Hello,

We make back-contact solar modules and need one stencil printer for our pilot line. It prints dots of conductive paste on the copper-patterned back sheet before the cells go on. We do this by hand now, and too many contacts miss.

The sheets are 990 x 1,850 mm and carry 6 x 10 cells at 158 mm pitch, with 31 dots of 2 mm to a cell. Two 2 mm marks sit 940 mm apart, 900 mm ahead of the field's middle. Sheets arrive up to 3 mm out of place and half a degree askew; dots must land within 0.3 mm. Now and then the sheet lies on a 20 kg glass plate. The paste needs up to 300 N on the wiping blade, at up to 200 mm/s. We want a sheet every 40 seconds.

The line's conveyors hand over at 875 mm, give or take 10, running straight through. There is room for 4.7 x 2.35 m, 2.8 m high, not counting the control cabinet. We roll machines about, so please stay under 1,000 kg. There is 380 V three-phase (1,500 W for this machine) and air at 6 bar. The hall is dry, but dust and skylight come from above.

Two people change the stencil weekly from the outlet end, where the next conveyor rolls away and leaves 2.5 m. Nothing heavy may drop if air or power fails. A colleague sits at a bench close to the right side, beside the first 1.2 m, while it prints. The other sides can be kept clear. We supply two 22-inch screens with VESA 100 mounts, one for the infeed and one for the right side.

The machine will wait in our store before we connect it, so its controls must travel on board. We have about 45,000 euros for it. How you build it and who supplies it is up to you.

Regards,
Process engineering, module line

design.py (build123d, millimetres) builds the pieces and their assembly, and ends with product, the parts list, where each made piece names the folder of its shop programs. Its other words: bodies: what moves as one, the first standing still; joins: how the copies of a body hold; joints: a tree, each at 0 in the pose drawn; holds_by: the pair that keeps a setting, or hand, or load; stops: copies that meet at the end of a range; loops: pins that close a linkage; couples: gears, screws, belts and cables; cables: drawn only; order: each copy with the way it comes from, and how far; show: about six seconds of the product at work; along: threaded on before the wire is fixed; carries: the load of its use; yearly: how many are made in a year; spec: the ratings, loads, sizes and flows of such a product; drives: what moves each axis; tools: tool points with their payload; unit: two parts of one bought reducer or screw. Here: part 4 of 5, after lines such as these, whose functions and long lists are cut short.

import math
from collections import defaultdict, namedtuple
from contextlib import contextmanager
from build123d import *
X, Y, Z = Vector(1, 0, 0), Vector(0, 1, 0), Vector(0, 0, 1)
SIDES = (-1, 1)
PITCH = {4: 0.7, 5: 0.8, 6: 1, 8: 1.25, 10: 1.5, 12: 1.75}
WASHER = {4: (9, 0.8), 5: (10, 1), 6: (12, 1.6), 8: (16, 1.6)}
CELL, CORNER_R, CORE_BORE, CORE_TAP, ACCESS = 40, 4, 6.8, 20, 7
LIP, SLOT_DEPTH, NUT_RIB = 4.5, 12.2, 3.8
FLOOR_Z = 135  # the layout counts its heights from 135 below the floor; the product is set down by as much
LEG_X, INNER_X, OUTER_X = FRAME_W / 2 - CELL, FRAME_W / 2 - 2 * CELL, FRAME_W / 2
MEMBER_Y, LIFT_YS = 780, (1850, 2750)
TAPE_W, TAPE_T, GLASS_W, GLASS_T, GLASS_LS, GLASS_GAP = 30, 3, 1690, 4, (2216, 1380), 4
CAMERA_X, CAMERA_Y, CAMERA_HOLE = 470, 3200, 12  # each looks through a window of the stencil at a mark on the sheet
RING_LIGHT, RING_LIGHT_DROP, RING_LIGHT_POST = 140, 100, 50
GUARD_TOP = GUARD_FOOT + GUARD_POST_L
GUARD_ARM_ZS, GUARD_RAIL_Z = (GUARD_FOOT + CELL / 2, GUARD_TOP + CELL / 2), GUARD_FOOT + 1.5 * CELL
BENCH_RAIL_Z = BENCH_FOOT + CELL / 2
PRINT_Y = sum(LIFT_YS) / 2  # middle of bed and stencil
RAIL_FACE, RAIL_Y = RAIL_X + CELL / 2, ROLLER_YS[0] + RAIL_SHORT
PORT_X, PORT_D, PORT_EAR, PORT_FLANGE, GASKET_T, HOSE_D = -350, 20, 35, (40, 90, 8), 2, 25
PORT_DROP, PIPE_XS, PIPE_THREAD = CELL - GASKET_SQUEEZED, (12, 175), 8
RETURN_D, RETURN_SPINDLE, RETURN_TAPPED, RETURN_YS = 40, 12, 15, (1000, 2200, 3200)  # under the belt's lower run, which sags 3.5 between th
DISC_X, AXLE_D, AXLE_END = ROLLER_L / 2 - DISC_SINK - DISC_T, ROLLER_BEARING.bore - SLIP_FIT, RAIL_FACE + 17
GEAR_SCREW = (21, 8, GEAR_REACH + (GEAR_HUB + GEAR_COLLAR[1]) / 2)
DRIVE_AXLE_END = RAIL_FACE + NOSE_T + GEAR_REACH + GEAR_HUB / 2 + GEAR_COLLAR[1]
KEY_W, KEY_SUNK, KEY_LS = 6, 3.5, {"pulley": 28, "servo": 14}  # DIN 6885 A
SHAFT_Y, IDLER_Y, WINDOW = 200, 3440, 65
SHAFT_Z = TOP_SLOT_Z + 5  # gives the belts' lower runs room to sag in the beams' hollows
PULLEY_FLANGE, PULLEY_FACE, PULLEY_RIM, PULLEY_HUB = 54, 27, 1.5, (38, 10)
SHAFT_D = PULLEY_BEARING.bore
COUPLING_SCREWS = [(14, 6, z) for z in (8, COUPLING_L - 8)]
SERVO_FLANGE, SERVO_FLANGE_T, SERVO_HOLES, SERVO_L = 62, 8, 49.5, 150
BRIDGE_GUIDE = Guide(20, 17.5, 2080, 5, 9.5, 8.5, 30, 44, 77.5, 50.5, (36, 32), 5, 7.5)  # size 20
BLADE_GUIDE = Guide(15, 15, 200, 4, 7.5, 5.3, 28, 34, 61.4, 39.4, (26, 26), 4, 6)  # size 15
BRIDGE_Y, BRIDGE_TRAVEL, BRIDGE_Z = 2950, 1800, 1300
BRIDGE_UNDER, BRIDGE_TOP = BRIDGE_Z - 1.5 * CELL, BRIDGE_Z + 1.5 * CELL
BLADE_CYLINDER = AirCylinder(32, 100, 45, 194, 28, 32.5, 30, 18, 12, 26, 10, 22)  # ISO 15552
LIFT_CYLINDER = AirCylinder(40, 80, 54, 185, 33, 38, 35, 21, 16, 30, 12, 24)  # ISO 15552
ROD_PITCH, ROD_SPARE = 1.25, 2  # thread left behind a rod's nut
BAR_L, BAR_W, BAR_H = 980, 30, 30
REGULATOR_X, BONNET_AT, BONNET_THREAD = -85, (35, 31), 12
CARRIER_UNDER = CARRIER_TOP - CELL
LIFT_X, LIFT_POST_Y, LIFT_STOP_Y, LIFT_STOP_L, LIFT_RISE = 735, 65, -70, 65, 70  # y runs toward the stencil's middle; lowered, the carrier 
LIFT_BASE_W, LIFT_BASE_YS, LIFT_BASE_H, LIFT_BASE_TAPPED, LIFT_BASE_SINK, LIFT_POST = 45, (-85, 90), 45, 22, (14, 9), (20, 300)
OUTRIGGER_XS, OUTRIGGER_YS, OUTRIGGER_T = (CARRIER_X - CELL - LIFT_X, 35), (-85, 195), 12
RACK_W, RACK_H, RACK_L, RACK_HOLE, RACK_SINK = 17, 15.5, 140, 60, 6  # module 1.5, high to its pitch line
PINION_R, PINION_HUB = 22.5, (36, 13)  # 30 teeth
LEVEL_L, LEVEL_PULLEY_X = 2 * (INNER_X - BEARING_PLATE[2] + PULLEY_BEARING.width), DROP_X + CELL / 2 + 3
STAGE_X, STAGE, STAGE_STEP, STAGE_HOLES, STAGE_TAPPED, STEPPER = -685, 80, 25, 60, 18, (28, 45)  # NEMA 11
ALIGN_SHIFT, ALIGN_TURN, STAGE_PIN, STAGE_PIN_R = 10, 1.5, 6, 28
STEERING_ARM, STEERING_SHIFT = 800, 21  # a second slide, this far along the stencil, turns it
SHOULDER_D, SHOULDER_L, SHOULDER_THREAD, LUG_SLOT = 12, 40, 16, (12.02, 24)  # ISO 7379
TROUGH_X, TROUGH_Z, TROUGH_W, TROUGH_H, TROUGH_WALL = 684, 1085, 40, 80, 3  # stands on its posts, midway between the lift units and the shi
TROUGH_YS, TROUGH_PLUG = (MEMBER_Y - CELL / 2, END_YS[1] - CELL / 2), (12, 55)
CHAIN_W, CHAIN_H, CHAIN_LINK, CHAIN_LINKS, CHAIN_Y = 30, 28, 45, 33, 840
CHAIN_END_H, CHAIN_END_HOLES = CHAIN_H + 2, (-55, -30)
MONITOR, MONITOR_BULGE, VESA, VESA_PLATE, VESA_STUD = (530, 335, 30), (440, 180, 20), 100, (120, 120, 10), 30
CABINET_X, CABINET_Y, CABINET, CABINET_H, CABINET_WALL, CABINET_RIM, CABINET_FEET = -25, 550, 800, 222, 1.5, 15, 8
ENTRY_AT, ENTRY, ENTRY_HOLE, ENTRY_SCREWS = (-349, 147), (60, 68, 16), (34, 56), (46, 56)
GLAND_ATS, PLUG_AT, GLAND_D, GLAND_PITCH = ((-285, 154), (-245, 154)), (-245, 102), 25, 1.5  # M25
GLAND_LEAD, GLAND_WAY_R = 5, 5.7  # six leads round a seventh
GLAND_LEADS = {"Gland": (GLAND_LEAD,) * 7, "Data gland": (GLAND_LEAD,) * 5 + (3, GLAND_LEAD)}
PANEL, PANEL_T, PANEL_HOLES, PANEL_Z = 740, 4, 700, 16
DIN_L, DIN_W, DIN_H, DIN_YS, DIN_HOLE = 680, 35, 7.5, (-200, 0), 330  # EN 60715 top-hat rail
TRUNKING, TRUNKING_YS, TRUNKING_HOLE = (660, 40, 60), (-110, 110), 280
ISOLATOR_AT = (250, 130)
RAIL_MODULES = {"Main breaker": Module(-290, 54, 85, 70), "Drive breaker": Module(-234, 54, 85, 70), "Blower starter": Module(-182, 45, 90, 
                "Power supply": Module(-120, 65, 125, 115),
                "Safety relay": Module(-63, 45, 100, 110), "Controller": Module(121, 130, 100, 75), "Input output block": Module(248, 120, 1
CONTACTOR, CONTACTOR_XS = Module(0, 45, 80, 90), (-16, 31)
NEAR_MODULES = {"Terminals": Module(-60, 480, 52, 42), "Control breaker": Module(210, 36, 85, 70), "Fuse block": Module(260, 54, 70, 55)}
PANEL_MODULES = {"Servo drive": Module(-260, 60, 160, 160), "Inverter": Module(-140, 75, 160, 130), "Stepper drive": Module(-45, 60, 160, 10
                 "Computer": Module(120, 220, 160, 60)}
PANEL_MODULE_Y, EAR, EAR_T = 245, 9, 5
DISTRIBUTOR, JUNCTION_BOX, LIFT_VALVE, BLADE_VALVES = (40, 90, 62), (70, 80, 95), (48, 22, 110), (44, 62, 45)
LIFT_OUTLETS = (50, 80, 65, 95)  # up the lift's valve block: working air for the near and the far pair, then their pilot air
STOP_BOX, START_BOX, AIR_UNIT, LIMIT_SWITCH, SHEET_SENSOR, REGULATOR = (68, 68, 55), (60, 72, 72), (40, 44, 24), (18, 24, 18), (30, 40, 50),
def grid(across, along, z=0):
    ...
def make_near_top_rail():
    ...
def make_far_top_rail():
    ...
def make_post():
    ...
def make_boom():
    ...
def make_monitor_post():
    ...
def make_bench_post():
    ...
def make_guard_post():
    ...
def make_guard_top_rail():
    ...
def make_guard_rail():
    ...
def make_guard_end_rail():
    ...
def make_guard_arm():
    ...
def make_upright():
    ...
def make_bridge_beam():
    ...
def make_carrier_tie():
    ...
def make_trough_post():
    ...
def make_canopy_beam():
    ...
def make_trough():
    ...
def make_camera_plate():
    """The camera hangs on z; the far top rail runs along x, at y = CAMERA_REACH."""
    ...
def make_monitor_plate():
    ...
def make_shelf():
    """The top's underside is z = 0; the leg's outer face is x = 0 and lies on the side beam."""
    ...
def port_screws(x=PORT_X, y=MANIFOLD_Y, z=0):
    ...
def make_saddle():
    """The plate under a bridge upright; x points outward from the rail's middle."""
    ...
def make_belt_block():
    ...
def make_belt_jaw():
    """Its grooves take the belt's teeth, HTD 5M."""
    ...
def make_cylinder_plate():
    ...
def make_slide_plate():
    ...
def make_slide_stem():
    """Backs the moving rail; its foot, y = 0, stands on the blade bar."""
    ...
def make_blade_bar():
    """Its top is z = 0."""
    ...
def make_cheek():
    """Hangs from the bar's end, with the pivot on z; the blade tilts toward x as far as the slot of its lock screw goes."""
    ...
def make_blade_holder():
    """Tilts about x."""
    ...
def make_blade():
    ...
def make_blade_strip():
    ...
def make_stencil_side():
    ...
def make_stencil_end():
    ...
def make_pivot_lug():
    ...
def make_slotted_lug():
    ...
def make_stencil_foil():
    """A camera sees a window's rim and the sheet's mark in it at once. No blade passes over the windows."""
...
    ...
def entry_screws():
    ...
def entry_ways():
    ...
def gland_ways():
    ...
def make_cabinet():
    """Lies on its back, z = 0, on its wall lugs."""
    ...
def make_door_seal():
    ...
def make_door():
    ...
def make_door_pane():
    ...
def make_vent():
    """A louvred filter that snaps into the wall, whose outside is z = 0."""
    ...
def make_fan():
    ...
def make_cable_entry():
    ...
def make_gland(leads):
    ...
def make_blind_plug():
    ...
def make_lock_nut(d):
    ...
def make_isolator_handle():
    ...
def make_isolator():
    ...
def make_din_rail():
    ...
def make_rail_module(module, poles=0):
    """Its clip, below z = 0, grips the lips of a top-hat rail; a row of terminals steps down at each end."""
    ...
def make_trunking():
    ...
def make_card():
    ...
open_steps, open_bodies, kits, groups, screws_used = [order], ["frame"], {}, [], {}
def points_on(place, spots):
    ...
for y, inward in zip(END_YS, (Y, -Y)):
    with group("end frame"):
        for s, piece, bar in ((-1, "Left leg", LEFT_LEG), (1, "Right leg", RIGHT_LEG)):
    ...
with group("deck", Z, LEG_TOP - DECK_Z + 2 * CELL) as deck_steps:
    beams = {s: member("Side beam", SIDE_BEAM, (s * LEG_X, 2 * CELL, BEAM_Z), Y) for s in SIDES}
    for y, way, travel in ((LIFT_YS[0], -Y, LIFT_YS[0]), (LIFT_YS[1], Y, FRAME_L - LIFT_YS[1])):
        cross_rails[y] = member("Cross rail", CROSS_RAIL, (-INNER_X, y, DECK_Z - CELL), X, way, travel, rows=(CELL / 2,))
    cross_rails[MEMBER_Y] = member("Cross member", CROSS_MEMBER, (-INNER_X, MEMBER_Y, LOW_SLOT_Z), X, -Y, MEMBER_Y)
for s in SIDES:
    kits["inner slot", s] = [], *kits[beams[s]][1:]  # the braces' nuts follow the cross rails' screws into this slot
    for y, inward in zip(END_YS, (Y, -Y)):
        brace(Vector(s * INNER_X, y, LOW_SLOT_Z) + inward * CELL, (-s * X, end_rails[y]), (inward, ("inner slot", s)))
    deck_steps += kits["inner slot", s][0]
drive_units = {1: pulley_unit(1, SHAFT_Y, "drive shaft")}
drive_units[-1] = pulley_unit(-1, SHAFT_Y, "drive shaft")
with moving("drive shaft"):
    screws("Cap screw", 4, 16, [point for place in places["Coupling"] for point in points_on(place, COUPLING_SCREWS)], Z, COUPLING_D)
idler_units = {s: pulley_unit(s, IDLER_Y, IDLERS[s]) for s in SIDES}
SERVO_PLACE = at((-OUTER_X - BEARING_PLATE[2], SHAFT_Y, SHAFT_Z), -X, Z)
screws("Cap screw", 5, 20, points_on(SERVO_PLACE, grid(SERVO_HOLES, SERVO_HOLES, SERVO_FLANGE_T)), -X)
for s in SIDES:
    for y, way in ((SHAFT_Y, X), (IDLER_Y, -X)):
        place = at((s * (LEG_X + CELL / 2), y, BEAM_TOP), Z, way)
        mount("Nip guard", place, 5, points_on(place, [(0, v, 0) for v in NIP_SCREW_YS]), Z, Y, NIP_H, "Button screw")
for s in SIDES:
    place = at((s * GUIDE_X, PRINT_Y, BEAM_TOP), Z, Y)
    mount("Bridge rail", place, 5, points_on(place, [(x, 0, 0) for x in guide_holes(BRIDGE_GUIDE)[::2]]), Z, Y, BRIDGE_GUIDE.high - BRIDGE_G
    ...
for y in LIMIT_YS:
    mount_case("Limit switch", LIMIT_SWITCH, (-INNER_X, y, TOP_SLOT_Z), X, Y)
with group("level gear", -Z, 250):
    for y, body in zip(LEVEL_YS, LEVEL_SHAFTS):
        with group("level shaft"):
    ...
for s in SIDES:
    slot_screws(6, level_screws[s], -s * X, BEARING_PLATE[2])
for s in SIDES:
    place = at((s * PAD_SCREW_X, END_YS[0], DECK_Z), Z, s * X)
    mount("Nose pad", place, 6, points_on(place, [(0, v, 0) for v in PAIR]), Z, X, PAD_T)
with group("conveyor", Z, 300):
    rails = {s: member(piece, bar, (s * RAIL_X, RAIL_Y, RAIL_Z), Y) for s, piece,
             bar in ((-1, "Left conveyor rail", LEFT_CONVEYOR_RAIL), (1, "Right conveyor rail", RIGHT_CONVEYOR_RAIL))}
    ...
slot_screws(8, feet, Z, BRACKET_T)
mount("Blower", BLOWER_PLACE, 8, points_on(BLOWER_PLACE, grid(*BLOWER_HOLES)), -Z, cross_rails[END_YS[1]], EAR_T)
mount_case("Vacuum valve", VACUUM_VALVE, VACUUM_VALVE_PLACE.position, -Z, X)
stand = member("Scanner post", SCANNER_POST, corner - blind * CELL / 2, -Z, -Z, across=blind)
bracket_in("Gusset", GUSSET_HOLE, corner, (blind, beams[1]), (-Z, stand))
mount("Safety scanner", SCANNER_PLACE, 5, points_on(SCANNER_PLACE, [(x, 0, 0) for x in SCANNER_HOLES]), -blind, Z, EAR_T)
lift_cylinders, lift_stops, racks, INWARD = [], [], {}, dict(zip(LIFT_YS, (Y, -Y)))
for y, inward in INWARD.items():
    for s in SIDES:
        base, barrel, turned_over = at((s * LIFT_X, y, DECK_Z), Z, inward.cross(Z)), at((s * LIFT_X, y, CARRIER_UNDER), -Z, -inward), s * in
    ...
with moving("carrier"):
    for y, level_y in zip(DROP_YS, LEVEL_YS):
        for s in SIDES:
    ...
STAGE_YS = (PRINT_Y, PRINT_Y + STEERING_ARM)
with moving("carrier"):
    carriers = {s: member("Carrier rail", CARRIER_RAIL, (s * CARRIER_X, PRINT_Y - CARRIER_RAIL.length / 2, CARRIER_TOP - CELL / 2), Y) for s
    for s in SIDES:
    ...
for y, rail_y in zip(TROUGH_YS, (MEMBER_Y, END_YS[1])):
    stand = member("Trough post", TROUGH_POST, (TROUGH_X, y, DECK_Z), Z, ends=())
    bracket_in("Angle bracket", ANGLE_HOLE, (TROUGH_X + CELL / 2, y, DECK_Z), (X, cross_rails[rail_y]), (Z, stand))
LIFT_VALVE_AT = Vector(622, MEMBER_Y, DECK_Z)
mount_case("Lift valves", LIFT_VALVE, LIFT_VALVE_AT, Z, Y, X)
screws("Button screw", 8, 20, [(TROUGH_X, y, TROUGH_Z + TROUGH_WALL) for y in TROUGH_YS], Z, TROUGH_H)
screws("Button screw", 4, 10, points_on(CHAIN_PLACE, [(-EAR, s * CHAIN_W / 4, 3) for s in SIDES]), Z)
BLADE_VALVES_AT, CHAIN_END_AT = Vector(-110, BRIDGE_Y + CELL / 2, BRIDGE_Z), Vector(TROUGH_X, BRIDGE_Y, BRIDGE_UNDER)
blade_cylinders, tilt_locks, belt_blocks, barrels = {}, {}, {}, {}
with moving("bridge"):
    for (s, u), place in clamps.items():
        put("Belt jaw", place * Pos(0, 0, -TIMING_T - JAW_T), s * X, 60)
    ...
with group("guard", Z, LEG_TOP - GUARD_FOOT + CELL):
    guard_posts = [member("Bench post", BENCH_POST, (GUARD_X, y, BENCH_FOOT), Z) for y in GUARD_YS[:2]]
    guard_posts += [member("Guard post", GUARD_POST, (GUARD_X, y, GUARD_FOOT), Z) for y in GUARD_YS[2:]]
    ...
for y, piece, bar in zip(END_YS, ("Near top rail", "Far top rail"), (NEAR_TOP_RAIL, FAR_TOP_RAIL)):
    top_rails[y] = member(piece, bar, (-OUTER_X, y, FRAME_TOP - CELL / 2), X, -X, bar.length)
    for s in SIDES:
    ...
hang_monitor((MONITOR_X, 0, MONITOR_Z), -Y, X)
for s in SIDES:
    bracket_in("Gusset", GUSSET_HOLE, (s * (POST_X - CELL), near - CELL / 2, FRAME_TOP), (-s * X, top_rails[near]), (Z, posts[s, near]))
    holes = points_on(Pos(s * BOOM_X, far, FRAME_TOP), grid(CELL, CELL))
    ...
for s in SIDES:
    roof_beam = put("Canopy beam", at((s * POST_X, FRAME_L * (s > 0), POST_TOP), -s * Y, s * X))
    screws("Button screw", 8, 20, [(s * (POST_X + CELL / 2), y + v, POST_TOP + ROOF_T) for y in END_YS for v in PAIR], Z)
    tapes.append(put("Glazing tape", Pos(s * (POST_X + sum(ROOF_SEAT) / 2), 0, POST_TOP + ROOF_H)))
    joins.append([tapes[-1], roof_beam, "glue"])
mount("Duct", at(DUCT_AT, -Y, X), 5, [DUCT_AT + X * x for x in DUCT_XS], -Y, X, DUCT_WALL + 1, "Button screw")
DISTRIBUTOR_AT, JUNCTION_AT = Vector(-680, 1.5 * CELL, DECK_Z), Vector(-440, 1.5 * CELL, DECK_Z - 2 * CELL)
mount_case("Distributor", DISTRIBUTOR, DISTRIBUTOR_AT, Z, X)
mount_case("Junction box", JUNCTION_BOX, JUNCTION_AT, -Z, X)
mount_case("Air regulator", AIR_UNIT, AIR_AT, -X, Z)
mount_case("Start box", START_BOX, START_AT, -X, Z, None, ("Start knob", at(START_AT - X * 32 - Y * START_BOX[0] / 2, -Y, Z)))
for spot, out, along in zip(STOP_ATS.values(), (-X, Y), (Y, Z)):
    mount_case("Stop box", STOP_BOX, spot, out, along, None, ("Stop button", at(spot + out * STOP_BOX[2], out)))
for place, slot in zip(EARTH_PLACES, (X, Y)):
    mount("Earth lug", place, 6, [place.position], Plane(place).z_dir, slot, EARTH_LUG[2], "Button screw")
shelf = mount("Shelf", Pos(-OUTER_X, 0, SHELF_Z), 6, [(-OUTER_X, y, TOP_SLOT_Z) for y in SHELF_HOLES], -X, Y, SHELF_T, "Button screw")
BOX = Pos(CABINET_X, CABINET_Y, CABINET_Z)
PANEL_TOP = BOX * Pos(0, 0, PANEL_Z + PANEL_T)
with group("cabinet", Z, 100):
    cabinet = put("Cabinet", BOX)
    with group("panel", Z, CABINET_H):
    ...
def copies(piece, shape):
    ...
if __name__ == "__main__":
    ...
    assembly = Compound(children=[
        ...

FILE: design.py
        *copies("Stage base", make_stage_base(ALIGN_SHIFT)),  # Stage base
        *copies("Stage cross slide", make_stage_cross_slide()),  # Stage cross slide
        *copies("Stage top slide", make_stage_table(Y)),  # Stage top slide
        *copies("Steering base", make_stage_base(STEERING_SHIFT)),  # Steering base
        *copies("Steering table", make_stage_table(X)),  # Steering table
        *copies("Carrier tie", make_carrier_tie()),  # Carrier tie
        *copies("Stencil side", make_stencil_side()),  # Stencil side
        *copies("Stencil end", make_stencil_end()),  # Stencil end
        *copies("Pivot lug", make_pivot_lug()),  # Pivot lug
        *copies("Slotted lug", make_slotted_lug()),  # Slotted lug
        *copies("Stencil border", make_stencil_border()),  # Stencil border
        *copies("Stencil foil", make_stencil_foil()),  # Stencil foil
        *copies("Trough post", make_trough_post()),  # Trough post
        *copies("Lift valves", make_lift_valve()),  # Lift valves
        *copies("Trough", make_trough()),  # Trough
        *copies("Trough plug", make_trough_plug()),  # Trough plug
        *copies("Energy chain", make_chain_run()),  # Energy chain
        *copies("Belt jaw", make_belt_jaw()),  # Belt jaw
        *copies("Belt block", make_belt_block()),  # Belt block
        *copies("Upright", make_upright()),  # Upright
        *copies("Saddle", make_saddle()),  # Saddle
        *copies("Bridge beam", make_bridge_beam()),  # Bridge beam
        *copies("End cap 40x120", make_end_cap(1, 3)),  # End cap 40x120
        *copies("Cylinder plate", make_cylinder_plate()),  # Cylinder plate
        *copies("Blade cylinder", make_cylinder_body(BLADE_CYLINDER, locked=True)),  # Blade cylinder
        *copies("Blade cylinder rod", make_cylinder_rod(BLADE_CYLINDER)),  # Blade cylinder rod
        *copies("Slide plate", make_slide_plate()),  # Slide plate
        *copies("Blade carriage", make_carriage(BLADE_GUIDE)),  # Blade carriage
        *copies("Blade bar", make_blade_bar()),  # Blade bar
        *copies("Blade holder", make_blade_holder()),  # Blade holder
        *copies("Blade", make_blade()),  # Blade
        *copies("Blade strip", make_blade_strip()),  # Blade strip
        *copies("Cheek", make_cheek()),  # Cheek
        *copies("Slide stem", make_slide_stem()),  # Slide stem
        *copies("Blade rail", make_guide_rail(BLADE_GUIDE)),  # Blade rail
        *copies("Regulator", make_regulator()),  # Regulator
        *copies("Regulator bonnet", make_regulator_bonnet()),  # Regulator bonnet
        *copies("Blade valves", make_case(BLADE_VALVES)),  # Blade valves
        *copies("Chain end", make_chain_end()),  # Chain end
        *copies("Bench post", make_bench_post()),  # Bench post
        *copies("Guard post", make_guard_post()),  # Guard post
        *copies("Guard rail", make_guard_rail()),  # Guard rail
        *copies("Guard end rail", make_guard_end_rail()),  # Guard end rail
        *copies("Mesh", make_mesh(GUARD_TOP - GUARD_RAIL_Z - CELL / 2)),  # Mesh
        *copies("Low mesh", make_mesh(GUARD_RAIL_Z - BENCH_RAIL_Z - CELL)),  # Low mesh
        *copies("Guard top rail", make_guard_top_rail()),  # Guard top rail
        *copies("Guard arm", make_guard_arm()),  # Guard arm
        *copies("End cap 40x40", make_end_cap(1, 1)),  # End cap 40x40
        *copies("Near top rail", make_near_top_rail()),  # Near top rail
        *copies("Post", make_post()),  # Post
        *copies("Monitor post", make_monitor_post()),  # Monitor post
        *copies("End cap 80x40", make_end_cap(2, 1)),  # End cap 80x40
        *copies("Far top rail", make_far_top_rail()),  # Far top rail
        *copies("Monitor", make_monitor()),  # Monitor
        *copies("Monitor plate", make_monitor_plate()),  # Monitor plate
        *copies("Boom", make_boom()),  # Boom
        *copies("Lamp", make_lamp()),  # Lamp
        *copies("Camera plate", make_camera_plate()),  # Camera plate
        *copies("Camera", make_camera()),  # Camera
        *copies("Ring light", make_ring_light()),  # Ring light
        *copies("Canopy beam", make_canopy_beam()),  # Canopy beam
        *copies("Glazing tape", make_glazing_tape()),  # Glazing tape
        *copies("Long glass", make_glass(max(GLASS_LS))),  # Long glass
        *copies("Short glass", make_glass(min(GLASS_LS))),  # Short glass
        *copies("Duct", make_duct()),  # Duct
        *copies("Duct lid", make_duct_lid()),  # Duct lid
        *copies("Distributor", make_distributor()),  # Distributor
        *copies("Junction box", make_case(JUNCTION_BOX)),  # Junction box
        *copies("Air regulator", make_air_unit()),  # Air regulator
        *copies("Start box", make_case(START_BOX)),  # Start box
        *copies("Start knob", make_start_knob()),  # Start knob
        *copies("Stop box", make_case(STOP_BOX)),  # Stop box
        *copies("Stop button", make_mushroom()),  # Stop button
        *copies("Earth lug", make_earth_lug()),  # Earth lug
        *copies("Shelf", make_shelf()),  # Shelf
        *copies("Mouse", make_mouse()),  # Mouse
        *copies("Card", make_card()),  # Card
        *copies("Cabinet", make_cabinet()),  # Cabinet
        *copies("Mounting panel", make_mounting_panel()),  # Mounting panel
        *copies("Top-hat rail", make_din_rail()),  # Top-hat rail
        *copies("Main breaker", make_rail_module(RAIL_MODULES["Main breaker"])),  # Main breaker
        *copies("Drive breaker", make_rail_module(RAIL_MODULES["Drive breaker"])),  # Drive breaker
        *copies("Blower starter", make_rail_module(RAIL_MODULES["Blower starter"])),  # Blower starter
        *copies("Power supply", make_rail_module(RAIL_MODULES["Power supply"])),  # Power supply
        *copies("Safety relay", make_rail_module(RAIL_MODULES["Safety relay"])),  # Safety relay
        *copies("Terminals", make_rail_module(NEAR_MODULES["Terminals"], 60)),  # Terminals
        *copies("Contactor", make_rail_module(CONTACTOR)),  # Contactor
        *copies("Controller", make_rail_module(RAIL_MODULES["Controller"])),  # Controller
        *copies("Control breaker", make_rail_module(NEAR_MODULES["Control breaker"])),  # Control breaker
        *copies("Input output block", make_rail_module(RAIL_MODULES["Input output block"])),  # Input output block
        *copies("Fuse block", make_rail_module(NEAR_MODULES["Fuse block"])),  # Fuse block
        *copies("Trunking", make_trunking()),  # Trunking
        *copies("Servo drive", make_case(PANEL_MODULES["Servo drive"][1:], 4)),  # Servo drive
        *copies("Inverter", make_case(PANEL_MODULES["Inverter"][1:], 4)),  # Inverter
        *copies("Stepper drive", make_case(PANEL_MODULES["Stepper drive"][1:], 4)),  # Stepper drive
        *copies("Computer", make_case(PANEL_MODULES["Computer"][1:], 4)),  # Computer
        *copies("Vent", make_vent()),  # Vent
        *copies("Fan", make_fan()),  # Fan
        *copies("Cable entry", make_cable_entry()),  # Cable entry
        *copies("Gland", make_gland(GLAND_LEADS["Gland"])),  # Gland
        *copies("Data gland", make_gland(GLAND_LEADS["Data gland"])),  # Data gland
        *copies("Blind plug", make_blind_plug()),  # Blind plug
        *copies("Isolator", make_isolator()),  # Isolator
        *copies("Isolator handle", make_isolator_handle()),  # Isolator handle
        *copies("Door seal", make_door_seal()),  # Door seal
        *copies("Door", make_door()),  # Door
        *copies("Door pane", make_door_pane()),  # Door pane
        *copies("Tube tee", make_tube_tee()),  # Tube tee
        *copies("Power plug", make_power_plug()),  # Power plug
        *copies("Video plug", make_video_plug()),  # Video plug
        *copies("Line plug", make_line_plug()),  # Line plug
        *copies("Button screw M4x10", make_button_screw(4, 10)),  # Button screw M4x10
        *copies("Button screw M4x6", make_button_screw(4, 6)),  # Button screw M4x6
        *copies("Button screw M5x12", make_button_screw(5, 12)),  # Button screw M5x12
        *copies("Button screw M5x25", make_button_screw(5, 25)),  # Button screw M5x25
        *copies("Button screw M6x12", make_button_screw(6, 12)),  # Button screw M6x12
        *copies("Button screw M6x14", make_button_screw(6, 14)),  # Button screw M6x14
        *copies("Button screw M6x16", make_button_screw(6, 16)),  # Button screw M6x16
        *copies("Button screw M8x12", make_button_screw(8, 12)),  # Button screw M8x12
        *copies("Button screw M8x14", make_button_screw(8, 14)),  # Button screw M8x14
        *copies("Button screw M8x16", make_button_screw(8, 16)),  # Button screw M8x16
        *copies("Button screw M8x20", make_button_screw(8, 20)),  # Button screw M8x20
        *copies("Button screw M10x20", make_button_screw(10, 20)),  # Button screw M10x20
        *copies("Cap screw M4x16", make_cap_screw(4, 16)),  # Cap screw M4x16
        *copies("Cap screw M4x20", make_cap_screw(4, 20)),  # Cap screw M4x20
        *copies("Cap screw M4x40", make_cap_screw(4, 40)),  # Cap screw M4x40
        *copies("Cap screw M5x14", make_cap_screw(5, 14)),  # Cap screw M5x14
        *copies("Cap screw M5x18", make_cap_screw(5, 18)),  # Cap screw M5x18
        *copies("Cap screw M5x20", make_cap_screw(5, 20)),  # Cap screw M5x20
        *copies("Cap screw M5x25", make_cap_screw(5, 25)),  # Cap screw M5x25
        *copies("Cap screw M5x40", make_cap_screw(5, 40)),  # Cap screw M5x40
        *copies("Cap screw M6x14", make_cap_screw(6, 14)),  # Cap screw M6x14
        *copies("Cap screw M6x16", make_cap_screw(6, 16)),  # Cap screw M6x16
        *copies("Cap screw M6x20", make_cap_screw(6, 20)),  # Cap screw M6x20
        *copies("Cap screw M6x22", make_cap_screw(6, 22)),  # Cap screw M6x22
        *copies("Cap screw M6x25", make_cap_screw(6, 25)),  # Cap screw M6x25
        *copies("Cap screw M8x14", make_cap_screw(8, 14)),  # Cap screw M8x14
        *copies("Cap screw M8x20", make_cap_screw(8, 20)),  # Cap screw M8x20
        *copies("Cap screw M8x22", make_cap_screw(8, 22)),  # Cap screw M8x22
        *copies("Cap screw M8x25", make_cap_screw(8, 25)),  # Cap screw M8x25
        *copies("Cap screw M8x30", make_cap_screw(8, 30)),  # Cap screw M8x30
        *copies("Cap screw M8x35", make_cap_screw(8, 35)),  # Cap screw M8x35
        *copies("Cap screw M8x40", make_cap_screw(8, 40)),  # Cap screw M8x40
        *copies("Cap screw M8x45", make_cap_screw(8, 45)),  # Cap screw M8x45
        *copies("Gland nut", make_lock_nut(GLAND_D)),  # Gland nut
        *copies("Hammer nut M5", make_hammer_nut(5)),  # Hammer nut M5
        *copies("Hammer nut M6", make_hammer_nut(6)),  # Hammer nut M6
        *copies("Hex bolt M6x120", make_hex_bolt(6, 120)),  # Hex bolt M6x120
        *copies("Hex bolt M8x65", make_hex_bolt(8, 65)),  # Hex bolt M8x65
        *copies("Hex bolt M8x100", make_hex_bolt(8, 100)),  # Hex bolt M8x100
        *copies("Key 6x14", make_key(14)),  # Key 6x14
        *copies("Key 6x28", make_key(28)),  # Key 6x28
        *copies("Nut M4", make_nut(4)),  # Nut M4
        *copies("Nut M6", make_nut(6)),  # Nut M6
        *copies("Nut M8", make_nut(8)),  # Nut M8
        *copies("Rod nut M10", make_nut(10)),  # Rod nut M10
        *copies("Rod nut M12", make_nut(12)),  # Rod nut M12
        *copies("Set screw M5x8", make_set_screw(5, 8)),  # Set screw M5x8
        *copies("Set screw M6x8", make_set_screw(6, 8)),  # Set screw M6x8
        *copies("Shoulder screw", make_shoulder_screw()),  # Shoulder screw
        *copies("Slot nut", make_slot_nut()),  # Slot nut
        *copies("Spring washer", make_spring_washer()),  # Spring washer

        *copies("Sunk screw M4x14", make_sunk_screw(4, 14)),  # Sunk screw M4x14
        *copies("Sunk screw M4x16", make_sunk_screw(4, 16)),  # Sunk screw M4x16
        *copies("Sunk screw M5x20", make_sunk_screw(5, 20)),  # Sunk screw M5x20
        *copies("Sunk screw M6x20", make_sunk_screw(6, 20)),  # Sunk screw M6x20
        *copies("Sunk screw M8x30", make_sunk_screw(8, 30)),  # Sunk screw M8x30
        *copies("Washer M4", make_washer(4)),  # Washer M4
        *copies("Washer M5", make_washer(5)),  # Washer M5
        *copies("Washer M6", make_washer(6)),  # Washer M6
        *copies("Washer M8", make_washer(8)),  # Washer M8
    ])

# ---------------------------------------------------------------- the product

PROFILE_ALLOY, PLATE_ALLOY, CLEAR_ANODISED, BLACK_ANODISED = "aluminium 6063-T6", "aluminium 6061-T6", "anodised aluminium", "black anodised"


def made(names, material, finish, **words):
    return {name: {"folder": name.lower().replace(" ", "_"), "material": material, "finish": finish, **words} for name in names}


def bought(what, material, finish, grams, threads=(), **words):
    return {"bought": what, "material": material, "finish": finish, "grams": grams, **({"threads": list(threads)} if threads else {}), **words}


def thread(d, points, way, depth, male=False, pitch=None):
    return [{"male": male, "d": d, "pitch": pitch or PITCH[d], "from": Vector(p), "to": Vector(p) + way * depth} for p in points]


ORIGIN = [(0, 0, 0)]
CASTOR, BRAKED_CASTOR = "heavy fixed castor, polyurethane on aluminium 125 x 50, 500 kg", "heavy swivel castor with total brake, polyurethane on aluminium 125 x 50, 500 kg"
ENCLOSURE = "steel wall cabinet 800 x 800 x 250 with glazed door and earth studs, IP54, entries cut to order"
SERVO = "servo motor 230 V 400 W with absolute encoder and 8:1 planetary gearbox, hollow output 20"
GEARMOTOR = "worm gearbox 050, 30:1, hollow shaft 25 with clamping collar, torque arm with rubber bush, with motor 380 V 250 W and encoder"
STAGE_UNIT = "motorised cross table 80 x 80, travel 20 x 20, self-locking lead screws of pitch 1, NEMA 11 stepper motors 24 V 0.7 A, home switches"
STEERING_UNIT = "motorised dovetail slide 80 x 80, travel 42, self-locking lead screw of pitch 1, NEMA 11 stepper motor 24 V 0.7 A, home switch"
BLADE_AIR = "ISO 15552 cylinder, bore 32, stroke 100, with an end lock on its own pilot port, throttles, a piloted blocking valve on the rod's side and reed switches"
LIFT_AIR = "ISO 15552 low-friction cylinder for slow speeds, bore 40, stroke 80, break-away 0.25 bar, with throttle, piloted blocking valve with hand release, silencer and reed switches"
RACK_SET, RETURN_ROLLER = "rack 17 x 17 x 140, module 1.5, with its pinion of 30 teeth, bore 20", "conveyor roller 40 x 1010 on ball bearings, spindle 12 tapped M6"
BRIDGE_RAIL, BLADE_RAIL = "ball guide size 20, rail 2080 with two carriages", "ball guide size 15, rail 200 with one carriage"
FILTER, DUCT, ISOLATOR = "snap-in filter vent 116, with fan 24 V 4 W on the inlet", "aluminium cable duct 40 x 34 with clip-on lid", "main switch 3-pole 380 V 25 A, lockable"
STOP, START, AIR = "emergency stop in its box, 2 NC, 24 V", "reset and start switch in its box, 24 V", "precision air regulator 0.1 to 4 bar with gauge"

pieces = {
    **made(["Left leg", "Right leg", "Cross rail", "Cross member", "Side beam", "Near top rail", "Far top rail", "Post", "Boom", "Monitor post", "Bench post", "Guard post",
            "Guard top rail",
            "Guard rail", "Guard end rail", "Guard arm", "Right conveyor rail", "Left conveyor rail", "Bearer", "Bed bearer", "Upright", "Bridge beam", "Carrier rail",
            "Carrier tie", "Drop leg", "Scanner post", "Trough post", "Canopy beam", "Trough"], PROFILE_ALLOY, CLEAR_ANODISED),  # the extrusions come anodised, and their cut ends stay bare
    **made(["Castor plate", "Monitor plate", "Infeed plate", "Outfeed plate", "Right nose plate", "Left nose plate", "Drive plate", "Jack block", "Bearing plate",
            "Servo plate",
            "Pulley spacer", "Saddle", "Belt block", "Belt jaw", "Cylinder plate", "Slide plate", "Slide stem", "Blade holder", "Blade strip", "Stage plate",
            "Nose pad", "Roller hanger"], PLATE_ALLOY, CLEAR_ANODISED),
    **made(["Vacuum bed"], "aluminium tooling plate", "aluminium"),  # cast, stress-relieved and milled on both faces: it stays flat when its channels are routed, and lies bare under the belt
    **made(["Outrigger"], PLATE_ALLOY, CLEAR_ANODISED, threads=thread(8, [(0, LIFT_STOP_Y, 0)], Z, OUTRIGGER_T)),
    **made(["Lift base"], PLATE_ALLOY, CLEAR_ANODISED, threads=thread(LIFT_CYLINDER.thread, [(0, 0, LIFT_BASE_H)], -Z, LIFT_BASE_TAPPED, pitch=ROD_PITCH)),
    **made(["Blade bar"], PLATE_ALLOY, BLACK_ANODISED, threads=thread(BLADE_CYLINDER.thread, ORIGIN, -Z, BAR_H, pitch=ROD_PITCH)),
    **made(["Camera plate", "Cheek"], PLATE_ALLOY, BLACK_ANODISED),
    **made(["Brace"], PLATE_ALLOY, "#7d8080 paint"),
    **made(["Stencil side", "Stencil end", "Pivot lug", "Slotted lug"], PLATE_ALLOY, "aluminium"),
    **made(["Shelf", "Bed cover"], "aluminium 5052-H32", "aluminium"),
    **made(["Roller tube", "Roller disc"], "mild steel S235", "steel"),
    **made(["Drive shaft", "Coupled shaft", "Idler shaft"], "steel C45", "steel"),
    **made(["Nip guard"], "PETG", "#b4b6b6 plastic"),
    **made(["Cross shaft"], "stainless steel 304", "stainless steel"),
    **made(["Stencil foil"], "stainless spring steel 301", "stainless steel", flexible=True),
    **made(["Mounting panel"], "galvanised steel DX51D", "zinc steel"),
    **made(["Port gasket"], "rubber EPDM", "black rubber"),
    **made(["Blade"], "TPU", "#9a5a28 plastic"),  # cast polyurethane squeegee strip
    **{piece: {"bought": standard, "finish": "zinc steel"} for piece, standard in screws_used.items()},
    **{f"Nut M{m}": {"bought": f"ISO4032 M{m}", "finish": "zinc steel"} for m in (4, 6, 8)},
    **{f"Rod nut M{m}": {"bought": f"ISO4035 M{m}x{ROD_PITCH}", "finish": "zinc steel"} for m in (10, 12)},
    **{f"Washer M{m}": {"bought": f"ISO7089 M{m}", "finish": "zinc steel"} for m in WASHER},
    "Spring washer": bought("spring lock washer M8, DIN 127 B, 8.1 x 14.8 x 2", "spring steel", "zinc steel", 2),
    "Shoulder screw": bought("shoulder screw 12 x 40, M10, ISO 7379, 12.9", "alloy steel 12.9", "blackened steel", 58,
                             thread(10, [(0, 0, -3)], -Z, SHOULDER_THREAD - 3, male=True)),
    "Slot nut": bought("heavy slide-in slot nut with a tall rib, slot 8, M8", "mild steel", "zinc steel", 14, thread(8, [(0, 0, NUT_RIB)], -Z, NUT_RIB + 6.4)),
    **{f"Hammer nut M{m}": bought(f"quarter-turn slot nut, slot 8, M{m}", "mild steel", "zinc steel", 5, thread(m, [(0, 0, 2.2)], -Z, 7.2)) for m in (5, 6)},
    **{f"End cap {size}": bought(f"profile end cap {size}", "PA6-GF30", "black plastic", grams) for size, grams in (("40x40", 9), ("80x40", 18), ("40x120", 27))},
    **{f"Key {KEY_W}x{length}": bought(f"shaft key DIN 6885 A 6 x 6 x {length}", "steel C45", "steel", round(0.27 * length)) for length in KEY_LS.values()},
    "Gusset": bought("die-cast profile bracket 80 x 80", "aluminium", "aluminium", 140),
    "Slotted gusset": bought("die-cast profile bracket 80 x 80, one leg slotted 9 x 17", "aluminium", "aluminium", 140),
    "Angle bracket": bought("die-cast profile bracket 40 x 40", "aluminium", "aluminium", 50),
    "Castor fork": bought(CASTOR, "steel", "zinc steel", 1250),
    "Braked castor fork": bought(BRAKED_CASTOR, "steel", "zinc steel", 2100),
    **{name: bought(what, "polyurethane", "#252525 plastic", 700) for name, what in (("Castor wheel", CASTOR), ("Braked castor wheel", BRAKED_CASTOR))},
    "Duct": bought(DUCT, "aluminium", CLEAR_ANODISED, 1050),
    "Duct lid": bought(DUCT, "aluminium", CLEAR_ANODISED, 340),
    **{name: bought(f"dark laminated glass of two heat-strengthened plies, {GLASS_W} x {length} x {GLASS_T}", "glass", "#33383a paint", grams)  # tinted through
       for name, length, grams in zip(("Long glass", "Short glass"), GLASS_LS, (37400, 23300))},
    "Glazing tape": bought("structural glazing tape 30 x 3", "foam", "black rubber", 230),
    **{name: bought("welded wire mesh 30 x 30 x 4, cut to size", "steel", "zinc steel", grams) for name, grams in (("Mesh", 6100), ("Low mesh", 6700))},
    "Monitor": bought("monitor 22 inch, 230 V 25 W, VESA 100", "ABS", "black plastic", 3600, thread(4, grid(VESA, VESA), Z, 10)),
    "Mouse": bought("USB mouse", "ABS", "black plastic", 90),
    **{name: bought(what, "PVC", "black plastic", grams) for name, what,
       grams in (("Power plug", "round plug, moulded on its lead", 8), ("Video plug", "VGA plug, moulded on its lead", 25), ("Line plug", "round connector M17 on its lead", 45))},
    "Camera": bought("machine vision camera with 25 mm lens, 24 V 3 W", "aluminium", "black paint", 260, thread(4, [(s * CAMERA_HOLE, 0, 0) for s in SIDES], Z, 9)),
    "Ring light": bought("LED ring light 140 on two posts, 24 V 8 W", "aluminium", "black paint", 320, thread(4, [(s * RING_LIGHT_POST, 0, 0) for s in SIDES], Z, 9)),
    "Lamp": bought("LED machine light 1000 long, 24 V 15 W", "aluminium", "aluminium", 600),
    **{f"{name} {ring} ring": {"bought": f"BEARING {number}"} for name, number in (("Roller bearing", 6205), ("Pulley bearing", 6004)) for ring in ("inner", "outer")},
    "Conveyor belt": bought("air-permeable conveyor belt 1000 x 2, closed by a flush spiral lace and its pin", "fabric", "#d6cfb8 plastic", 17000),
    "Side guide": bought("self-adhesive guide strip 8 x 8", "PVC", "#3f7a66 plastic", 90),
    **{name: bought(f"ground shaft 25 g6, cut to {AXLE_END + end:g}", "steel C45", "ground steel", grams)
       for name, end, grams in (("Idle axle", AXLE_END, 4060), ("Drive axle", DRIVE_AXLE_END, 4630))},
    "Return roller": bought(RETURN_ROLLER, "steel", "zinc steel", 1500),
    "Return spindle": bought(RETURN_ROLLER, "steel", "zinc steel", 900, [t for s in SIDES for t in thread(6, [(0, 0, s * RAIL_FACE)], -s * Z, RETURN_TAPPED)]),
    "Level belt": bought("endless toothed belt HTD 1280-5M, 25 wide", "rubber", "black rubber", 120),
    "Level shaft": bought(f"ground shaft 20 g6, cut to {LEVEL_L:g}", "steel C45", "ground steel", 3920),
    "Rack": bought(RACK_SET, "steel C45", "blackened steel", 275),
    "Pinion": bought(RACK_SET, "steel C45", "blackened steel", 240, thread(6, [(0, SHAFT_D / 2, (RACK_W + PINION_HUB[1]) / 2)], Y, (PINION_HUB[0] - SHAFT_D) / 2)),
    "Glide tape": bought("self-adhesive glide tape 30 x 1", "PA6", "white plastic", 60),
    "Stencil border": bought("polyester screen mesh 0.2, stretched to 30 N/cm", "PET", "#e6d98a plastic", 90, flexible=True),
    "Crown band": bought("self-adhesive roller covering 400 x 0.4", "rubber", "black rubber", 70),
    "Timing belt": bought("toothed belt HTD 5M, 25 wide, steel cords, joined at the clamp", "rubber", "black rubber", 650),
    "Pulley": bought("toothed pulley HTD 5M, 32 teeth, for 25 wide, bore 20 with keyway", "aluminium", "aluminium", 135, thread(5, [(0, SHAFT_D / 2, PULLEY_HUB[1] / 2)], Y, 9)),
    "Level pulley": bought("toothed pulley HTD 5M, 32 teeth, for 25 wide, bore 20, tapped for two set screws", "aluminium", "aluminium", 135,
                           [t for way in (X, Y) for t in thread(5, [way * SHAFT_D / 2 + Z * PULLEY_HUB[1] / 2], way, 9)]),
    "Shim ring": bought("supporting ring 20 x 26 x 3", "steel", "steel", 5),
    "Coupling": bought("metal bellows coupling with clamping hubs, bores 20, 18 N m", "aluminium", "aluminium", 130,
                       thread(4, [(x, -0.75, z) for x, _, z in COUPLING_SCREWS], -Y, 12)),
    "Servo": bought(SERVO, "aluminium", "black paint", 2100),
    "Servo output": bought(SERVO, "steel", "steel", 130),
    "Gearmotor": bought(GEARMOTOR, "aluminium", "#202428 paint", 8300),
    "Gearmotor output": bought(GEARMOTOR, "steel", "steel", 1150, thread(8, [(GEAR_SCREW[0], -0.75, GEAR_SCREW[2])], -Y, 19)),
    "Bridge rail": bought(BRIDGE_RAIL, "bearing steel", "ground steel", 4600),
    "Bridge carriage": bought(BRIDGE_RAIL, "bearing steel", "ground steel", 300, thread(5, grid(*BRIDGE_GUIDE.holes, BRIDGE_GUIDE.top), -Z, BRIDGE_GUIDE.tapped)),
    "Blade rail": bought(BLADE_RAIL, "bearing steel", "ground steel", 290),
    "Blade carriage": bought(BLADE_RAIL, "bearing steel", "ground steel", 180, thread(4, grid(*BLADE_GUIDE.holes, BLADE_GUIDE.top), -Z, BLADE_GUIDE.tapped)),
    "Buffer": bought("rubber stop 25 x 20 with stud M8", "rubber", "black rubber", 25, thread(8, ORIGIN, -Z, 16, male=True)),
    **{name: bought(what, "aluminium", CLEAR_ANODISED, grams, thread(6, grid(c.holes, c.holes), -Z, 16))
       for name, what, c, grams in (("Blade cylinder", BLADE_AIR, BLADE_CYLINDER, 560), ("Lift cylinder", LIFT_AIR, LIFT_CYLINDER, 740))},
    **{name: bought(what, "steel C45", "chrome", grams, thread(c.thread, [(0, 0, c.stand)], Z, c.thread_l, male=True, pitch=ROD_PITCH))
       for name, what, c, grams in (("Blade cylinder rod", BLADE_AIR, BLADE_CYLINDER, 210), ("Lift cylinder rod", LIFT_AIR, LIFT_CYLINDER, 330))},
    "Guide post": bought("hardened and ground shaft 20 h6 x 300", "bearing steel", "ground steel", 740),
    "Ball bush": bought("flanged ball bushing 20 x 32 x 80", "bearing steel", "ground steel", 260),
    **{name: bought(what, "aluminium", BLACK_ANODISED, 680, thread(6, grid(STAGE_HOLES, STAGE_HOLES), Z, 12)) for name,
       what in (("Stage base", STAGE_UNIT), ("Steering base", STEERING_UNIT))},
    "Stage cross slide": bought(STAGE_UNIT, "aluminium", BLACK_ANODISED, 610),
    **{name: bought(what, "aluminium", BLACK_ANODISED, 390, thread(10, [(0, 0, STAGE_STEP)], -Z, STAGE_TAPPED)) for name,
       what in (("Stage top slide", STAGE_UNIT), ("Steering table", STEERING_UNIT))},
    "Blower": bought("side-channel blower 380 V 400 W, with relief valve at 20 mbar", "aluminium", "grey paint", 11000),
    "Vacuum valve": bought("3/2 poppet valve DN25 for vacuum, vents the bed when off, 24 V 10 W", "aluminium", "aluminium", 1300),
    "Hose flange": bought("flanged elbow with threaded socket 25", "aluminium", "aluminium", 190,
                          thread(5, port_screws(0, 0), Z, PORT_FLANGE[2]) + thread(HOSE_D, [(PIPE_XS[0], 0, PORT_DROP)], X, PIPE_THREAD, pitch=1.5)),
    "Suction pipe": bought("long hose nipple 25, threaded at one end", "aluminium", "aluminium", 90,
                           thread(HOSE_D, [(PIPE_XS[0], 0, PORT_DROP)], X, PIPE_THREAD, male=True, pitch=1.5)),
    "Energy chain": bought("energy chain 30 x 28, bend radius 60", "PA6-GF30", "black plastic", 900),
    "Trough plug": bought("self-adhesive foam strip 12 thick, cut to size", "foam", "#d9b73a plastic", 2),
    "Chain end": bought("moving end bracket for energy chain 30 x 28", "PA6-GF30", "black plastic", 60),
    "Distributor": bought("sensor distribution box, 8 sockets M12, 24 V", "PA6-GF30", "black plastic", 260),
    "Junction box": bought("junction box with terminals, IP65", "PC", "#626462 plastic", 280),
    "Lift valves": bought("valve block for the lift: 5/3 closed middle, slow-parting bypass, back-pressure valve 0.7 bar and pilot outlets, 24 V 4 W", "aluminium", "aluminium", 380),
    "Blade valves": bought("valve block for the blades: two piloted 5/2 valves for two pressures, and pilot outlets, 24 V 4 W", "aluminium", "aluminium", 300),
    "Regulator": bought(AIR, "aluminium", "#6c6e70 paint", 260, [t for s in SIDES for t in thread(BONNET_THREAD, [(s * BONNET_AT[0], 0, BONNET_AT[1])], -s * X, 8, pitch=1)]),
    "Regulator bonnet": bought(AIR, "PA6-GF30", "black plastic", 45, thread(BONNET_THREAD, ORIGIN, -Z, 6, male=True, pitch=1)),
    "Air regulator": bought("supply regulator 6 bar with pressure switch and soft-start dump valve, 24 V 2 W", "PA6-GF30", "black plastic", 220),
    "Limit switch": bought("inductive limit switch for all metals, range 8, 24 V", "PBT-GF30", "black plastic", 45),
    "Sheet sensor": bought("diffuse photoelectric sheet sensor on its foot, 24 V", "ABS", "#7a1c20 plastic", 110),
    "Safety scanner": bought("safety laser scanner, 275 degrees, protective field 5.5 m, two safe outputs, 24 V 7 W", "PC", "yellow plastic", 1150),
    "Tube tee": bought("push-in tee for tube 12", "PBT-GF30", "#1c4a68 plastic", 25, prop=True),
    "Earth lug": bought("earthing lug for anodised profile, M6", "steel", "zinc steel", 8),
    "Stop box": bought(STOP, "PC", "yellow plastic", 160),
    "Stop button": bought(STOP, "PC", "red plastic", 30),
    "Start box": bought(START, "PC", "#c9cbc6 plastic", 170),
    "Start knob": bought(START, "PC", "black plastic", 25),
    "Card": bought("sheet of packing card", "card", "#c9a47c paint", 500, prop=True),
    "Cabinet": bought(ENCLOSURE, "steel", "#c8c8bc paint", 16800, thread(8, grid(PANEL_HOLES, PANEL_HOLES, PANEL_Z), -Z, PANEL_Z - 2) + thread(5, entry_screws(), Y, 10)),
    "Door seal": bought(ENCLOSURE, "foam", "black rubber", 60),
    "Door": bought(ENCLOSURE, "steel", "#c8c8bc paint", 4300),
    "Door pane": bought(ENCLOSURE, "glass", "clear", 4600),
    "Vent": bought(FILTER, "ABS", "#c8c8bc plastic", 70),
    "Fan": bought(FILTER, "PBT-GF30", "black plastic", 110),
    "Cable entry": bought("split cable entry frame 60 x 68 with fifteen gripping grommets", "PA6-GF30", "black plastic", 60),
    **{name: bought(f"{kind} cable gland M25 with a slit insert for seven leads", "PA6", "#9a9c98 plastic", 20, thread(GLAND_D, ORIGIN, -Z, 10, male=True, pitch=GLAND_PITCH))
       for name, kind in zip(GLAND_LEADS, ("plain", "split"))},  # the split one closes round its leads after their RJ45, HDMI and USB plugs have passed hole and nut
    "Blind plug": bought("screw plug for an M25 entry", "PA6", "#8c8e88 plastic", 8, thread(GLAND_D, ORIGIN, -Z, 10, male=True, pitch=GLAND_PITCH)),
    "Gland nut": bought("gland lock nut M25", "PA6", "#9a9c98 plastic", 3, thread(GLAND_D, ORIGIN, Z, 6, pitch=GLAND_PITCH)),
    "Isolator": bought(ISOLATOR, "PBT-GF30 V0", "dark grey plastic", 220, thread(22, ORIGIN, Z, 14, pitch=1.5)),
    "Isolator handle": bought(ISOLATOR, "PC", "red plastic", 60, thread(22, ORIGIN, -Z, 12, male=True, pitch=1.5)),
    "Top-hat rail": bought("top-hat rail EN 60715, 35 x 7.5", "steel", "zinc steel", 240),
    "Trunking": bought("slotted wiring duct 40 x 60", "PVC", "grey plastic", 230),
    "Main breaker": bought("circuit breaker 3-pole 16 A", "PA6 V0", "white plastic", 350),
    "Drive breaker": bought("circuit breaker 3-pole 10 A", "PA6 V0", "white plastic", 350),
    "Control breaker": bought("circuit breaker 2-pole 6 A", "PA6 V0", "white plastic", 230),
    "Fuse block": bought("fuse distribution block, 24 V, five fuses of 4 A", "PA6 V0", "grey plastic", 90),
    "Blower starter": bought("motor starter with overload, 380 V 1.6 A, coil 24 V", "PA6 V0", "dark grey plastic", 420),
    "Power supply": bought("rail power supply 24 V 240 W", "aluminium", "aluminium", 950),
    "Safety relay": bought("safety relay with three two-channel inputs, eight safe outputs, feedback loop and manual reset, 24 V", "PA6 V0", "yellow plastic", 340),
    "Contactor": bought("contactor 3-pole 9 A with mirror contact, coil 24 V", "PA6 V0", "dark grey plastic", 360),
    "Controller": bought("programmable controller, 24 V 12 W", "PC-ABS V0", "dark grey plastic", 480),
    "Input output block": bought("input and output block, 32 channels, with a supply of its own for the outputs, 24 V", "PC-ABS V0", "dark grey plastic", 360),
    "Terminals": bought("row of 60 rail terminals with earth terminals", "PA6 V0", "grey plastic", 650),
    "Servo drive": bought("servo drive 230 V 400 W, 8 A peak, with safe torque off", "PC-ABS V0", "black plastic", 1100),
    "Inverter": bought("frequency inverter 380 V 370 W, with safe torque off", "PC-ABS V0", "dark grey plastic", 1000),
    "Stepper drive": bought("stepper drive for three axes, 24 V, 1.5 A each", "aluminium", BLACK_ANODISED, 600),
    "Computer": bought("fanless box computer, 24 V 35 W", "aluminium", BLACK_ANODISED, 1900),
}

# Supply rails
#   380 V three-phase, 16 A: junction box, mains lead (5 x 1.5), main switch, main breaker.
#   380 V drives, 10 A: drive breaker and two contactors in series, which the safety relay drops. The servo drive takes a phase and neutral.
#   230 V, 6 A: control breaker, for the rail power supply and the monitors (3 x 0.75).
#   24 V, 10 A: rail power supply; 8 A are drawn. Five fuses of 4 A: safety relay, controller, computer, lamps, and the terminals for sensors, scanner and fan.
#   24 V, switched by the safety relay: both contactors' coils, the dump valve, the stepper drive, and all outputs of the input output block.
#   Earth: cabinet and door on their studs, frame and conveyor on their lugs, the panel through its rail; each motor in its lead. Bridge and carrier have only 24 V.
#   Air, 6 bar: hose 12 to the supply regulator, tube 8 to the lift's valves, tube 6 from there. The blades rise with 6 bar and press with what their regulator lets by.
#   Pilot air, 6 bar from behind the dump valve: tube 4 from the two valve blocks holds all six blocking valves and both end locks open.
#   The lift's air only raises it. It sinks by its own 610 N against 0.7 bar and its seals, which carry 500 N: it closes with about 110 N.
# Stopping
#   Two stop buttons and the safety scanner, two channels each, and the reset with the contactors' mirror contacts in its loop: inputs of the safety relay, grey leads.
#   The scanner's field reaches 1.6 m out from the stencil and the bridge's travel, and the reset is pressed from outside it; its blind sector faces the guard's first bay.
#   At a stop the relay drops its 24 V, opens the safe torque off of servo drive and inverter, and tells the controller.
#   The dump valve then vents, the pilot air too. Blocking valves hold lift and blades where they are, and raised blades hang in their end locks; a button on each valve lets go by hand.
# Drivers and inputs
#   Bridge servo, 2.8 A and 8 A peak: servo drive, orange lead (4 x 1); its encoder: servo drive, black lead.
#   Belt motor, 0.8 A: inverter, orange lead (4 x 1); its encoder: controller's counter, grey lead.
#   Three alignment motors, 0.7 A each, and their home switches: stepper drive, one grey lead (18 x 0.25) that branches on the carrier.
#   Blower, 1.1 A: blower starter, black lead (4 x 1). It runs all the time, and the vacuum valve vents the bed before the belt moves.
#   Lift valves, blade valves (through the energy chain), vacuum valve and the blower starter's coil: outputs of the input output block, grey leads.
#   Limit switches, sheet sensor and the reed switches of all four lift cylinders: inputs, through the distributor and its grey trunk lead.
#   Blade reed switches: inputs, in the bridge's lead. Pressure switch: input, in the supply regulator's lead.
#   Cameras, monitors and mouse: computer, which works out each sheet's offset and skew for the alignment. Lamps and ring lights: one grey lead from their fuse. Fan: 24 V terminals.
# A lead is drawn as one cord: its cores, the push-in and Y fittings of the tubes, and the suction hose's clips are left out
BLACK, GREY, ORANGE, BLUE, EARTH = "black rubber", "#8f918e plastic", "#e0703c plastic", "#2f7fb8 plastic", "#8fae2a plastic"
MAINS_D, MOTOR_D, POWER_D, SIGNAL_D, WIRE_D, AIR_D, PILOT_D = 9, 8, 7, GLAND_LEAD, 3, 6, 4


def lead(d, finish, *points):
    """A cable through these points, which lie on the frame unless they name their body."""
    stations = [p if isinstance(p, list) else ["frame", p] for p in points]
    spots = [Vector(p) for _, p in stations]
    ways = [(b - a).normalized() for a, b in zip(spots[:1] + spots, spots[1:] + spots[-1:])]
    return {"d": d, "finish": finish, "through": [[body, spot - Z * FLOOR_Z, way] for (body, _), spot, way in zip(stations, spots, ways)]}


def on(body, *points):
    return [[body, point] for point in points]


def strand(route, k, spacing):
    """The way of the k-th of seven cables that follow a route together: six round a middle one."""
    turned = math.radians(60 * k)
    return [Vector(p) + Vector(math.cos(turned), 0.7 * math.cos(turned + 1), math.sin(turned)) * spacing * (k < 6) for p in route]


def beside(route, *shift):
    return [Vector(p) + Vector(*shift) for p in route]


def terminal(piece, side, along=0):
    """A terminal of a unit in the cabinet, on its near or far side, and a point above it, clear of the unit."""
    if piece in PANEL_MODULES:
        unit = PANEL_MODULES[piece]
        spot = (unit.x + along, PANEL_MODULE_Y + side * (unit.long / 2 - 15), unit.high)
    else:
        unit = {**NEAR_MODULES, **{f"Contactor-{k + 1}": CONTACTOR._replace(x=x) for k, x in enumerate(CONTACTOR_XS)}, **RAIL_MODULES}[piece]
        spot = (unit.x + along, DIN_YS[piece not in NEAR_MODULES] + side * 0.39 * unit.long, DIN_H + 0.7 * unit.high)
    return points_on(PANEL_TOP, [spot, (*spot[:2], unit.high + 18)])


def wire(a, b, finish=BLACK):
    """From terminal to terminal, by the trunking between them."""
    start, end, top = terminal(*a), terminal(*b)[::-1], PANEL_TOP.position.Z + TRUNKING[2] + 32
    y = min((CABINET_Y + v for v in TRUNKING_YS), key=lambda y: abs(y - (start[0].Y + end[0].Y) / 2))
    return lead(WIRE_D, finish, *start, *[(p.X, y, max(p.Z + 5, top)) for p in (start[1], end[0]) if abs(p.Y - y) > 20], *end)


def leave(opening, k, source):
    """From a terminal out through the k-th way of the cable entry (0) or of a gland (1, 2), and down to the belt's edge."""
    way = (gland_ways() if opening else entry_ways())[k]
    mouth = (BOX * Pos(*on_wall((ENTRY_AT, *GLAND_ATS)[opening]))).position + Vector(way.X, 0, way.Y)
    over = [Vector(source[1].X, source[1].Y - 70, max(source[1].Z, mouth.Z + 20))] * (source[1].Y > CABINET_Y)
    return [*source, *over, *[mouth + Y * y for y in (70, 15, -20, -40)], *beside(OVER_ROLLER, 16 * opening + way.X, -6 * opening - way.Y / 2 - 8, 3 * opening + way.Y / 2 + 4)]


def along_beam(s, z, y0, y1):
    return [(s * (INNER_X - 24), y, z) for y in (y0, y0 + 100, y1 - 100, y1)]


def up_to_cylinder(s, y, z, inset, end):
    """Along a side beam at this height, and up in a slack bow to the end of a lift cylinder that faces away from the stencil's middle."""
    out, foot = -INWARD[y], Vector(s * (LIFT_X + inset), y, 0)
    return [*along_beam(s, z, 900, y + out.Y * 230 - 100), foot + out * 235 + Vector(s * 20, 0, z + 55), foot + out * 215 + Z * (end.Z - 80),
            *on("carrier", end + out * 70 - Z * 8, end)]


def lift_tube(s, y, pilot):
    """To a cylinder's blocking valve: its working air, or its pilot air."""
    k, port, inset = LIFT_YS.index(y) + 2 * pilot, ports(LIFT_CYLINDER)[1], -5 * pilot
    start = LIFT_VALVE_AT + Vector(s * LIFT_VALVE[0] / 4, -LIFT_VALVE[1] / 2 - 3, LIFT_OUTLETS[k])
    across = [(690, 685, 945), (765, 740, 925)] if s > 0 else [(580, 690, 850), (450, 700, 825), (-600, 700, 825), (-740, 690, 895), (-772, 760, 900)]
    return lead(PILOT_D if pilot else AIR_D, BLUE, start, start - Y * 35, *beside(across, 0, -7 * k, 7 * k),
                *up_to_cylinder(s, y, 897 + 7 * k, inset, Vector(s * (LIFT_X + inset), y, CARRIER_UNDER - port.Z) - INWARD[y] * (port.X + 20)))


def blade_pilots(s):
    """From the blades' valves to a head's end lock, and on to the blocking valve on its rod's side."""
    lock, port = points_on(barrels[s], [lock_port(BLADE_CYLINDER), ports(BLADE_CYLINDER)[0]])
    start = BLADE_VALVES_AT + Vector(BLADE_VALVES[0] / 2, 36, 10 * s)
    return [lead(PILOT_D, BLUE, *on("bridge", start, start + Vector(22, 8, 22), *beside([(-55, 65, -20), (-20, 45, 0), (-5, 18, 0), (-3, 0, 0)], *lock))),
            lead(PILOT_D, BLUE, *on("bridge", *beside([(3, 0, 0), (8, 20, 0), (35, 35, 0), (70, 15, -15), (85, -20, -70)], *lock), *beside([(60, 10, 25), (40, 6, 3), (20, 5, 0)], *port)))]


def tie_round(bar):
    """Once round a profile that lies along x."""
    y, z, cut = (bar.cols * CELL + WIRE_D) / 2 + 1, (bar.rows * CELL + WIRE_D) / 2 + 1, CORNER_R + 1
    half = [(y, cut - z), (y, 0), (y, z - cut), (y - cut, z), (0, z), (cut - y, z)]
    return [(0, s * u, s * v) for s in SIDES for u, v in half] + [(0, -y, z - cut - 1)]


def socket(k):
    """One of the distributor's eight, and a point in front of it."""
    mouth = DISTRIBUTOR_AT + Vector(DISTRIBUTOR[1] * (k % 4 - 1.5) / 4.4, -DISTRIBUTOR[0] / 2 - 10, 20 + 26 * (k // 4))
    return mouth, mouth - Y * 30


def sensor_lead(k, *route):
    """From a socket, round the distributor and back under the cross shaft."""
    return lead(4, GREY, *socket(k), *strand([(-745, -20, 912), (-765, 40, 905), (-750, 130, 903), (-745, 300, 905)], k, 4.5), *route)


OVER_ROLLER = [(-405, 85, 1105), (-445, 10, 1040)]
TO_LEG = [(-500, -55, 1005), (-565, -75, 940), (-670, -65, 888)]
LOW_BUNDLE = [(-480, -75, 975), (-530, -80, 895), (-610, -70, 872), (-700, -60, 872)]
UP_LEG = [(-770, -30, 880), (-786, 20, 950), (-788, 40, 1050), (-788, 45, 1290)]
TO_BOOM = [(-782, 70, 1370), (-740, 250, 1420), (-693, 600, 1455), (-655, 1300, 1605), (-610, 1900, 1775), (-550, 2130, 1824)]
DOWN_FRONT = [(-425, -72, 975), (-413, -75, 860), (-362, -65, 750)]
UNDER_BELT = [(-286, 100, 655), (-192, 400, 559), (-106, 900, 482), (0, 1400, 540)]
TO_FAR_END = [(300, 1560, 660), (650, 1620, 775), (835, 1770, 812), (840, 2100, 820), (835, 3100, 820), (800, 3350, 800), (680, 3500, 780)]
UNDER_LEFT_BEAM = [(-660, -62, 812), (-705, -10, 778), (-730, 120, 782), (-810, 450, 815), (-835, 700, 825), (-835, 900, 825)]
UNDER_CONVEYOR = [(-680, 480, 850), (-500, 560, 830), (400, 560, 830)]
TO_RIGHT = [(-200, 200, 740), (0, 700, 760), (225, 600, 613), (295, 500, 530), (392, 400, 500), (481, 300, 577), (540, 260, 722)]
ROUND_LEG = [(-780, -55, 840), (-885, -25, 808)]
TO_SIDE_MONITOR = [*beside(DOWN_FRONT[:2], 46, 0, 20), (-330, -50, 790), (-200, -20, 797), (700, -20, 797), (800, -18, 797), (866, -16, 812), (893, 16, 832), (892, 120, 835),
                   (895, 800, 835),
                   (915, 1200, 838), (930, 1400, 850), (990, 1530, 885), (1045, 1545, 900), (1080, 1530, 950)]  # out under the guard's second rail
ALONG_CHAIN = [(TROUGH_X, y, TROUGH_Z + TROUGH_WALL + CHAIN_H / 2) for y in (TROUGH_YS[0] - 60, CHAIN_Y, CHAIN_Y + CHAIN_LINKS * CHAIN_LINK)]
CHAIN_R = (BRIDGE_UNDER - CHAIN_END_H / 2 - ALONG_CHAIN[0][2]) / 2
CHAIN_TURN = [(120, 0), *[(165 + CHAIN_R * math.sin(a), 1 - math.cos(a)) for a in map(math.radians, range(0, 181, 30))], (CELL / 2, 2)]
CHAIN_BOW = [Vector(TROUGH_X, BRIDGE_Y + y, ALONG_CHAIN[0][2] + k * CHAIN_R) for y, k in CHAIN_TURN]
OVER_BRIDGE = [Vector(x, BRIDGE_Y + y, BRIDGE_UNDER + z) for x, y, z in ((TROUGH_X, -30, -15), (TROUGH_X, -58, 10), (670, -50, 110), (600, -10, 134), (400, 0, 128), (0, 0, 128))]

STAGE_MOTORS = [Vector(STAGE_X - STAGE / 2 + STEPPER[1], y + STAGE / 2 + 3 + STEPPER[0] / 2, CARRIER_UNDER + 15) for y in STAGE_YS]  # their back ends
SLIDE_MOTOR = Vector(STAGE_X, PRINT_Y - STAGE / 2 - ALIGN_SHIFT - 5 - STEPPER[1], CARRIER_UNDER + 1.5 * STAGE_STEP)
COIL = [Vector(-442, -32, 1012) + Vector(58 * math.cos(a), 44 * math.sin(a) - 2 * k / 3, 30 * math.sin(a) + k / 2) for k, a in enumerate(math.radians(60 * k) for k in range(19))]
ISOLATOR_IN = (BOX * Pos(CABINET_WALL - CABINET / 2 + 50, *ISOLATOR_AT)).position
SERVO_PLUG = (SERVO_PLACE * Pos(-72, 0, SERVO_L - 14)).position
cables = [
    # Mains, drives and blower
    lead(MAINS_D, BLACK, *leave(0, 3, [ISOLATOR_IN - Y * 28, ISOLATOR_IN - Y * 80]), *LOW_BUNDLE[:2], (-594, -85, 819), (-656, -70, 744), (-623, -70, 679), (-542, -60, 651),
         (-420, -20, 678), (-345, 35, 705), (-360, 60, 730), JUNCTION_AT + Vector(JUNCTION_BOX[1] / 2, 0, -70)),
    lead(MOTOR_D, ORANGE, *leave(0, 0, terminal("Servo drive", -1, -12)), *strand(TO_LEG, 3, 9), *ROUND_LEG, (-990, 110, 800), SERVO_PLUG - Z * 35, SERVO_PLUG),
    lead(SIGNAL_D, BLACK, *leave(0, 1, terminal("Servo drive", -1, 12)), *strand(TO_LEG, 4, 9), *beside(ROUND_LEG, 0, -5, -35), (-977, 80, 847), (-1012, 135, 930),
         (-1015, SHAFT_Y - 29, SHAFT_Z)),
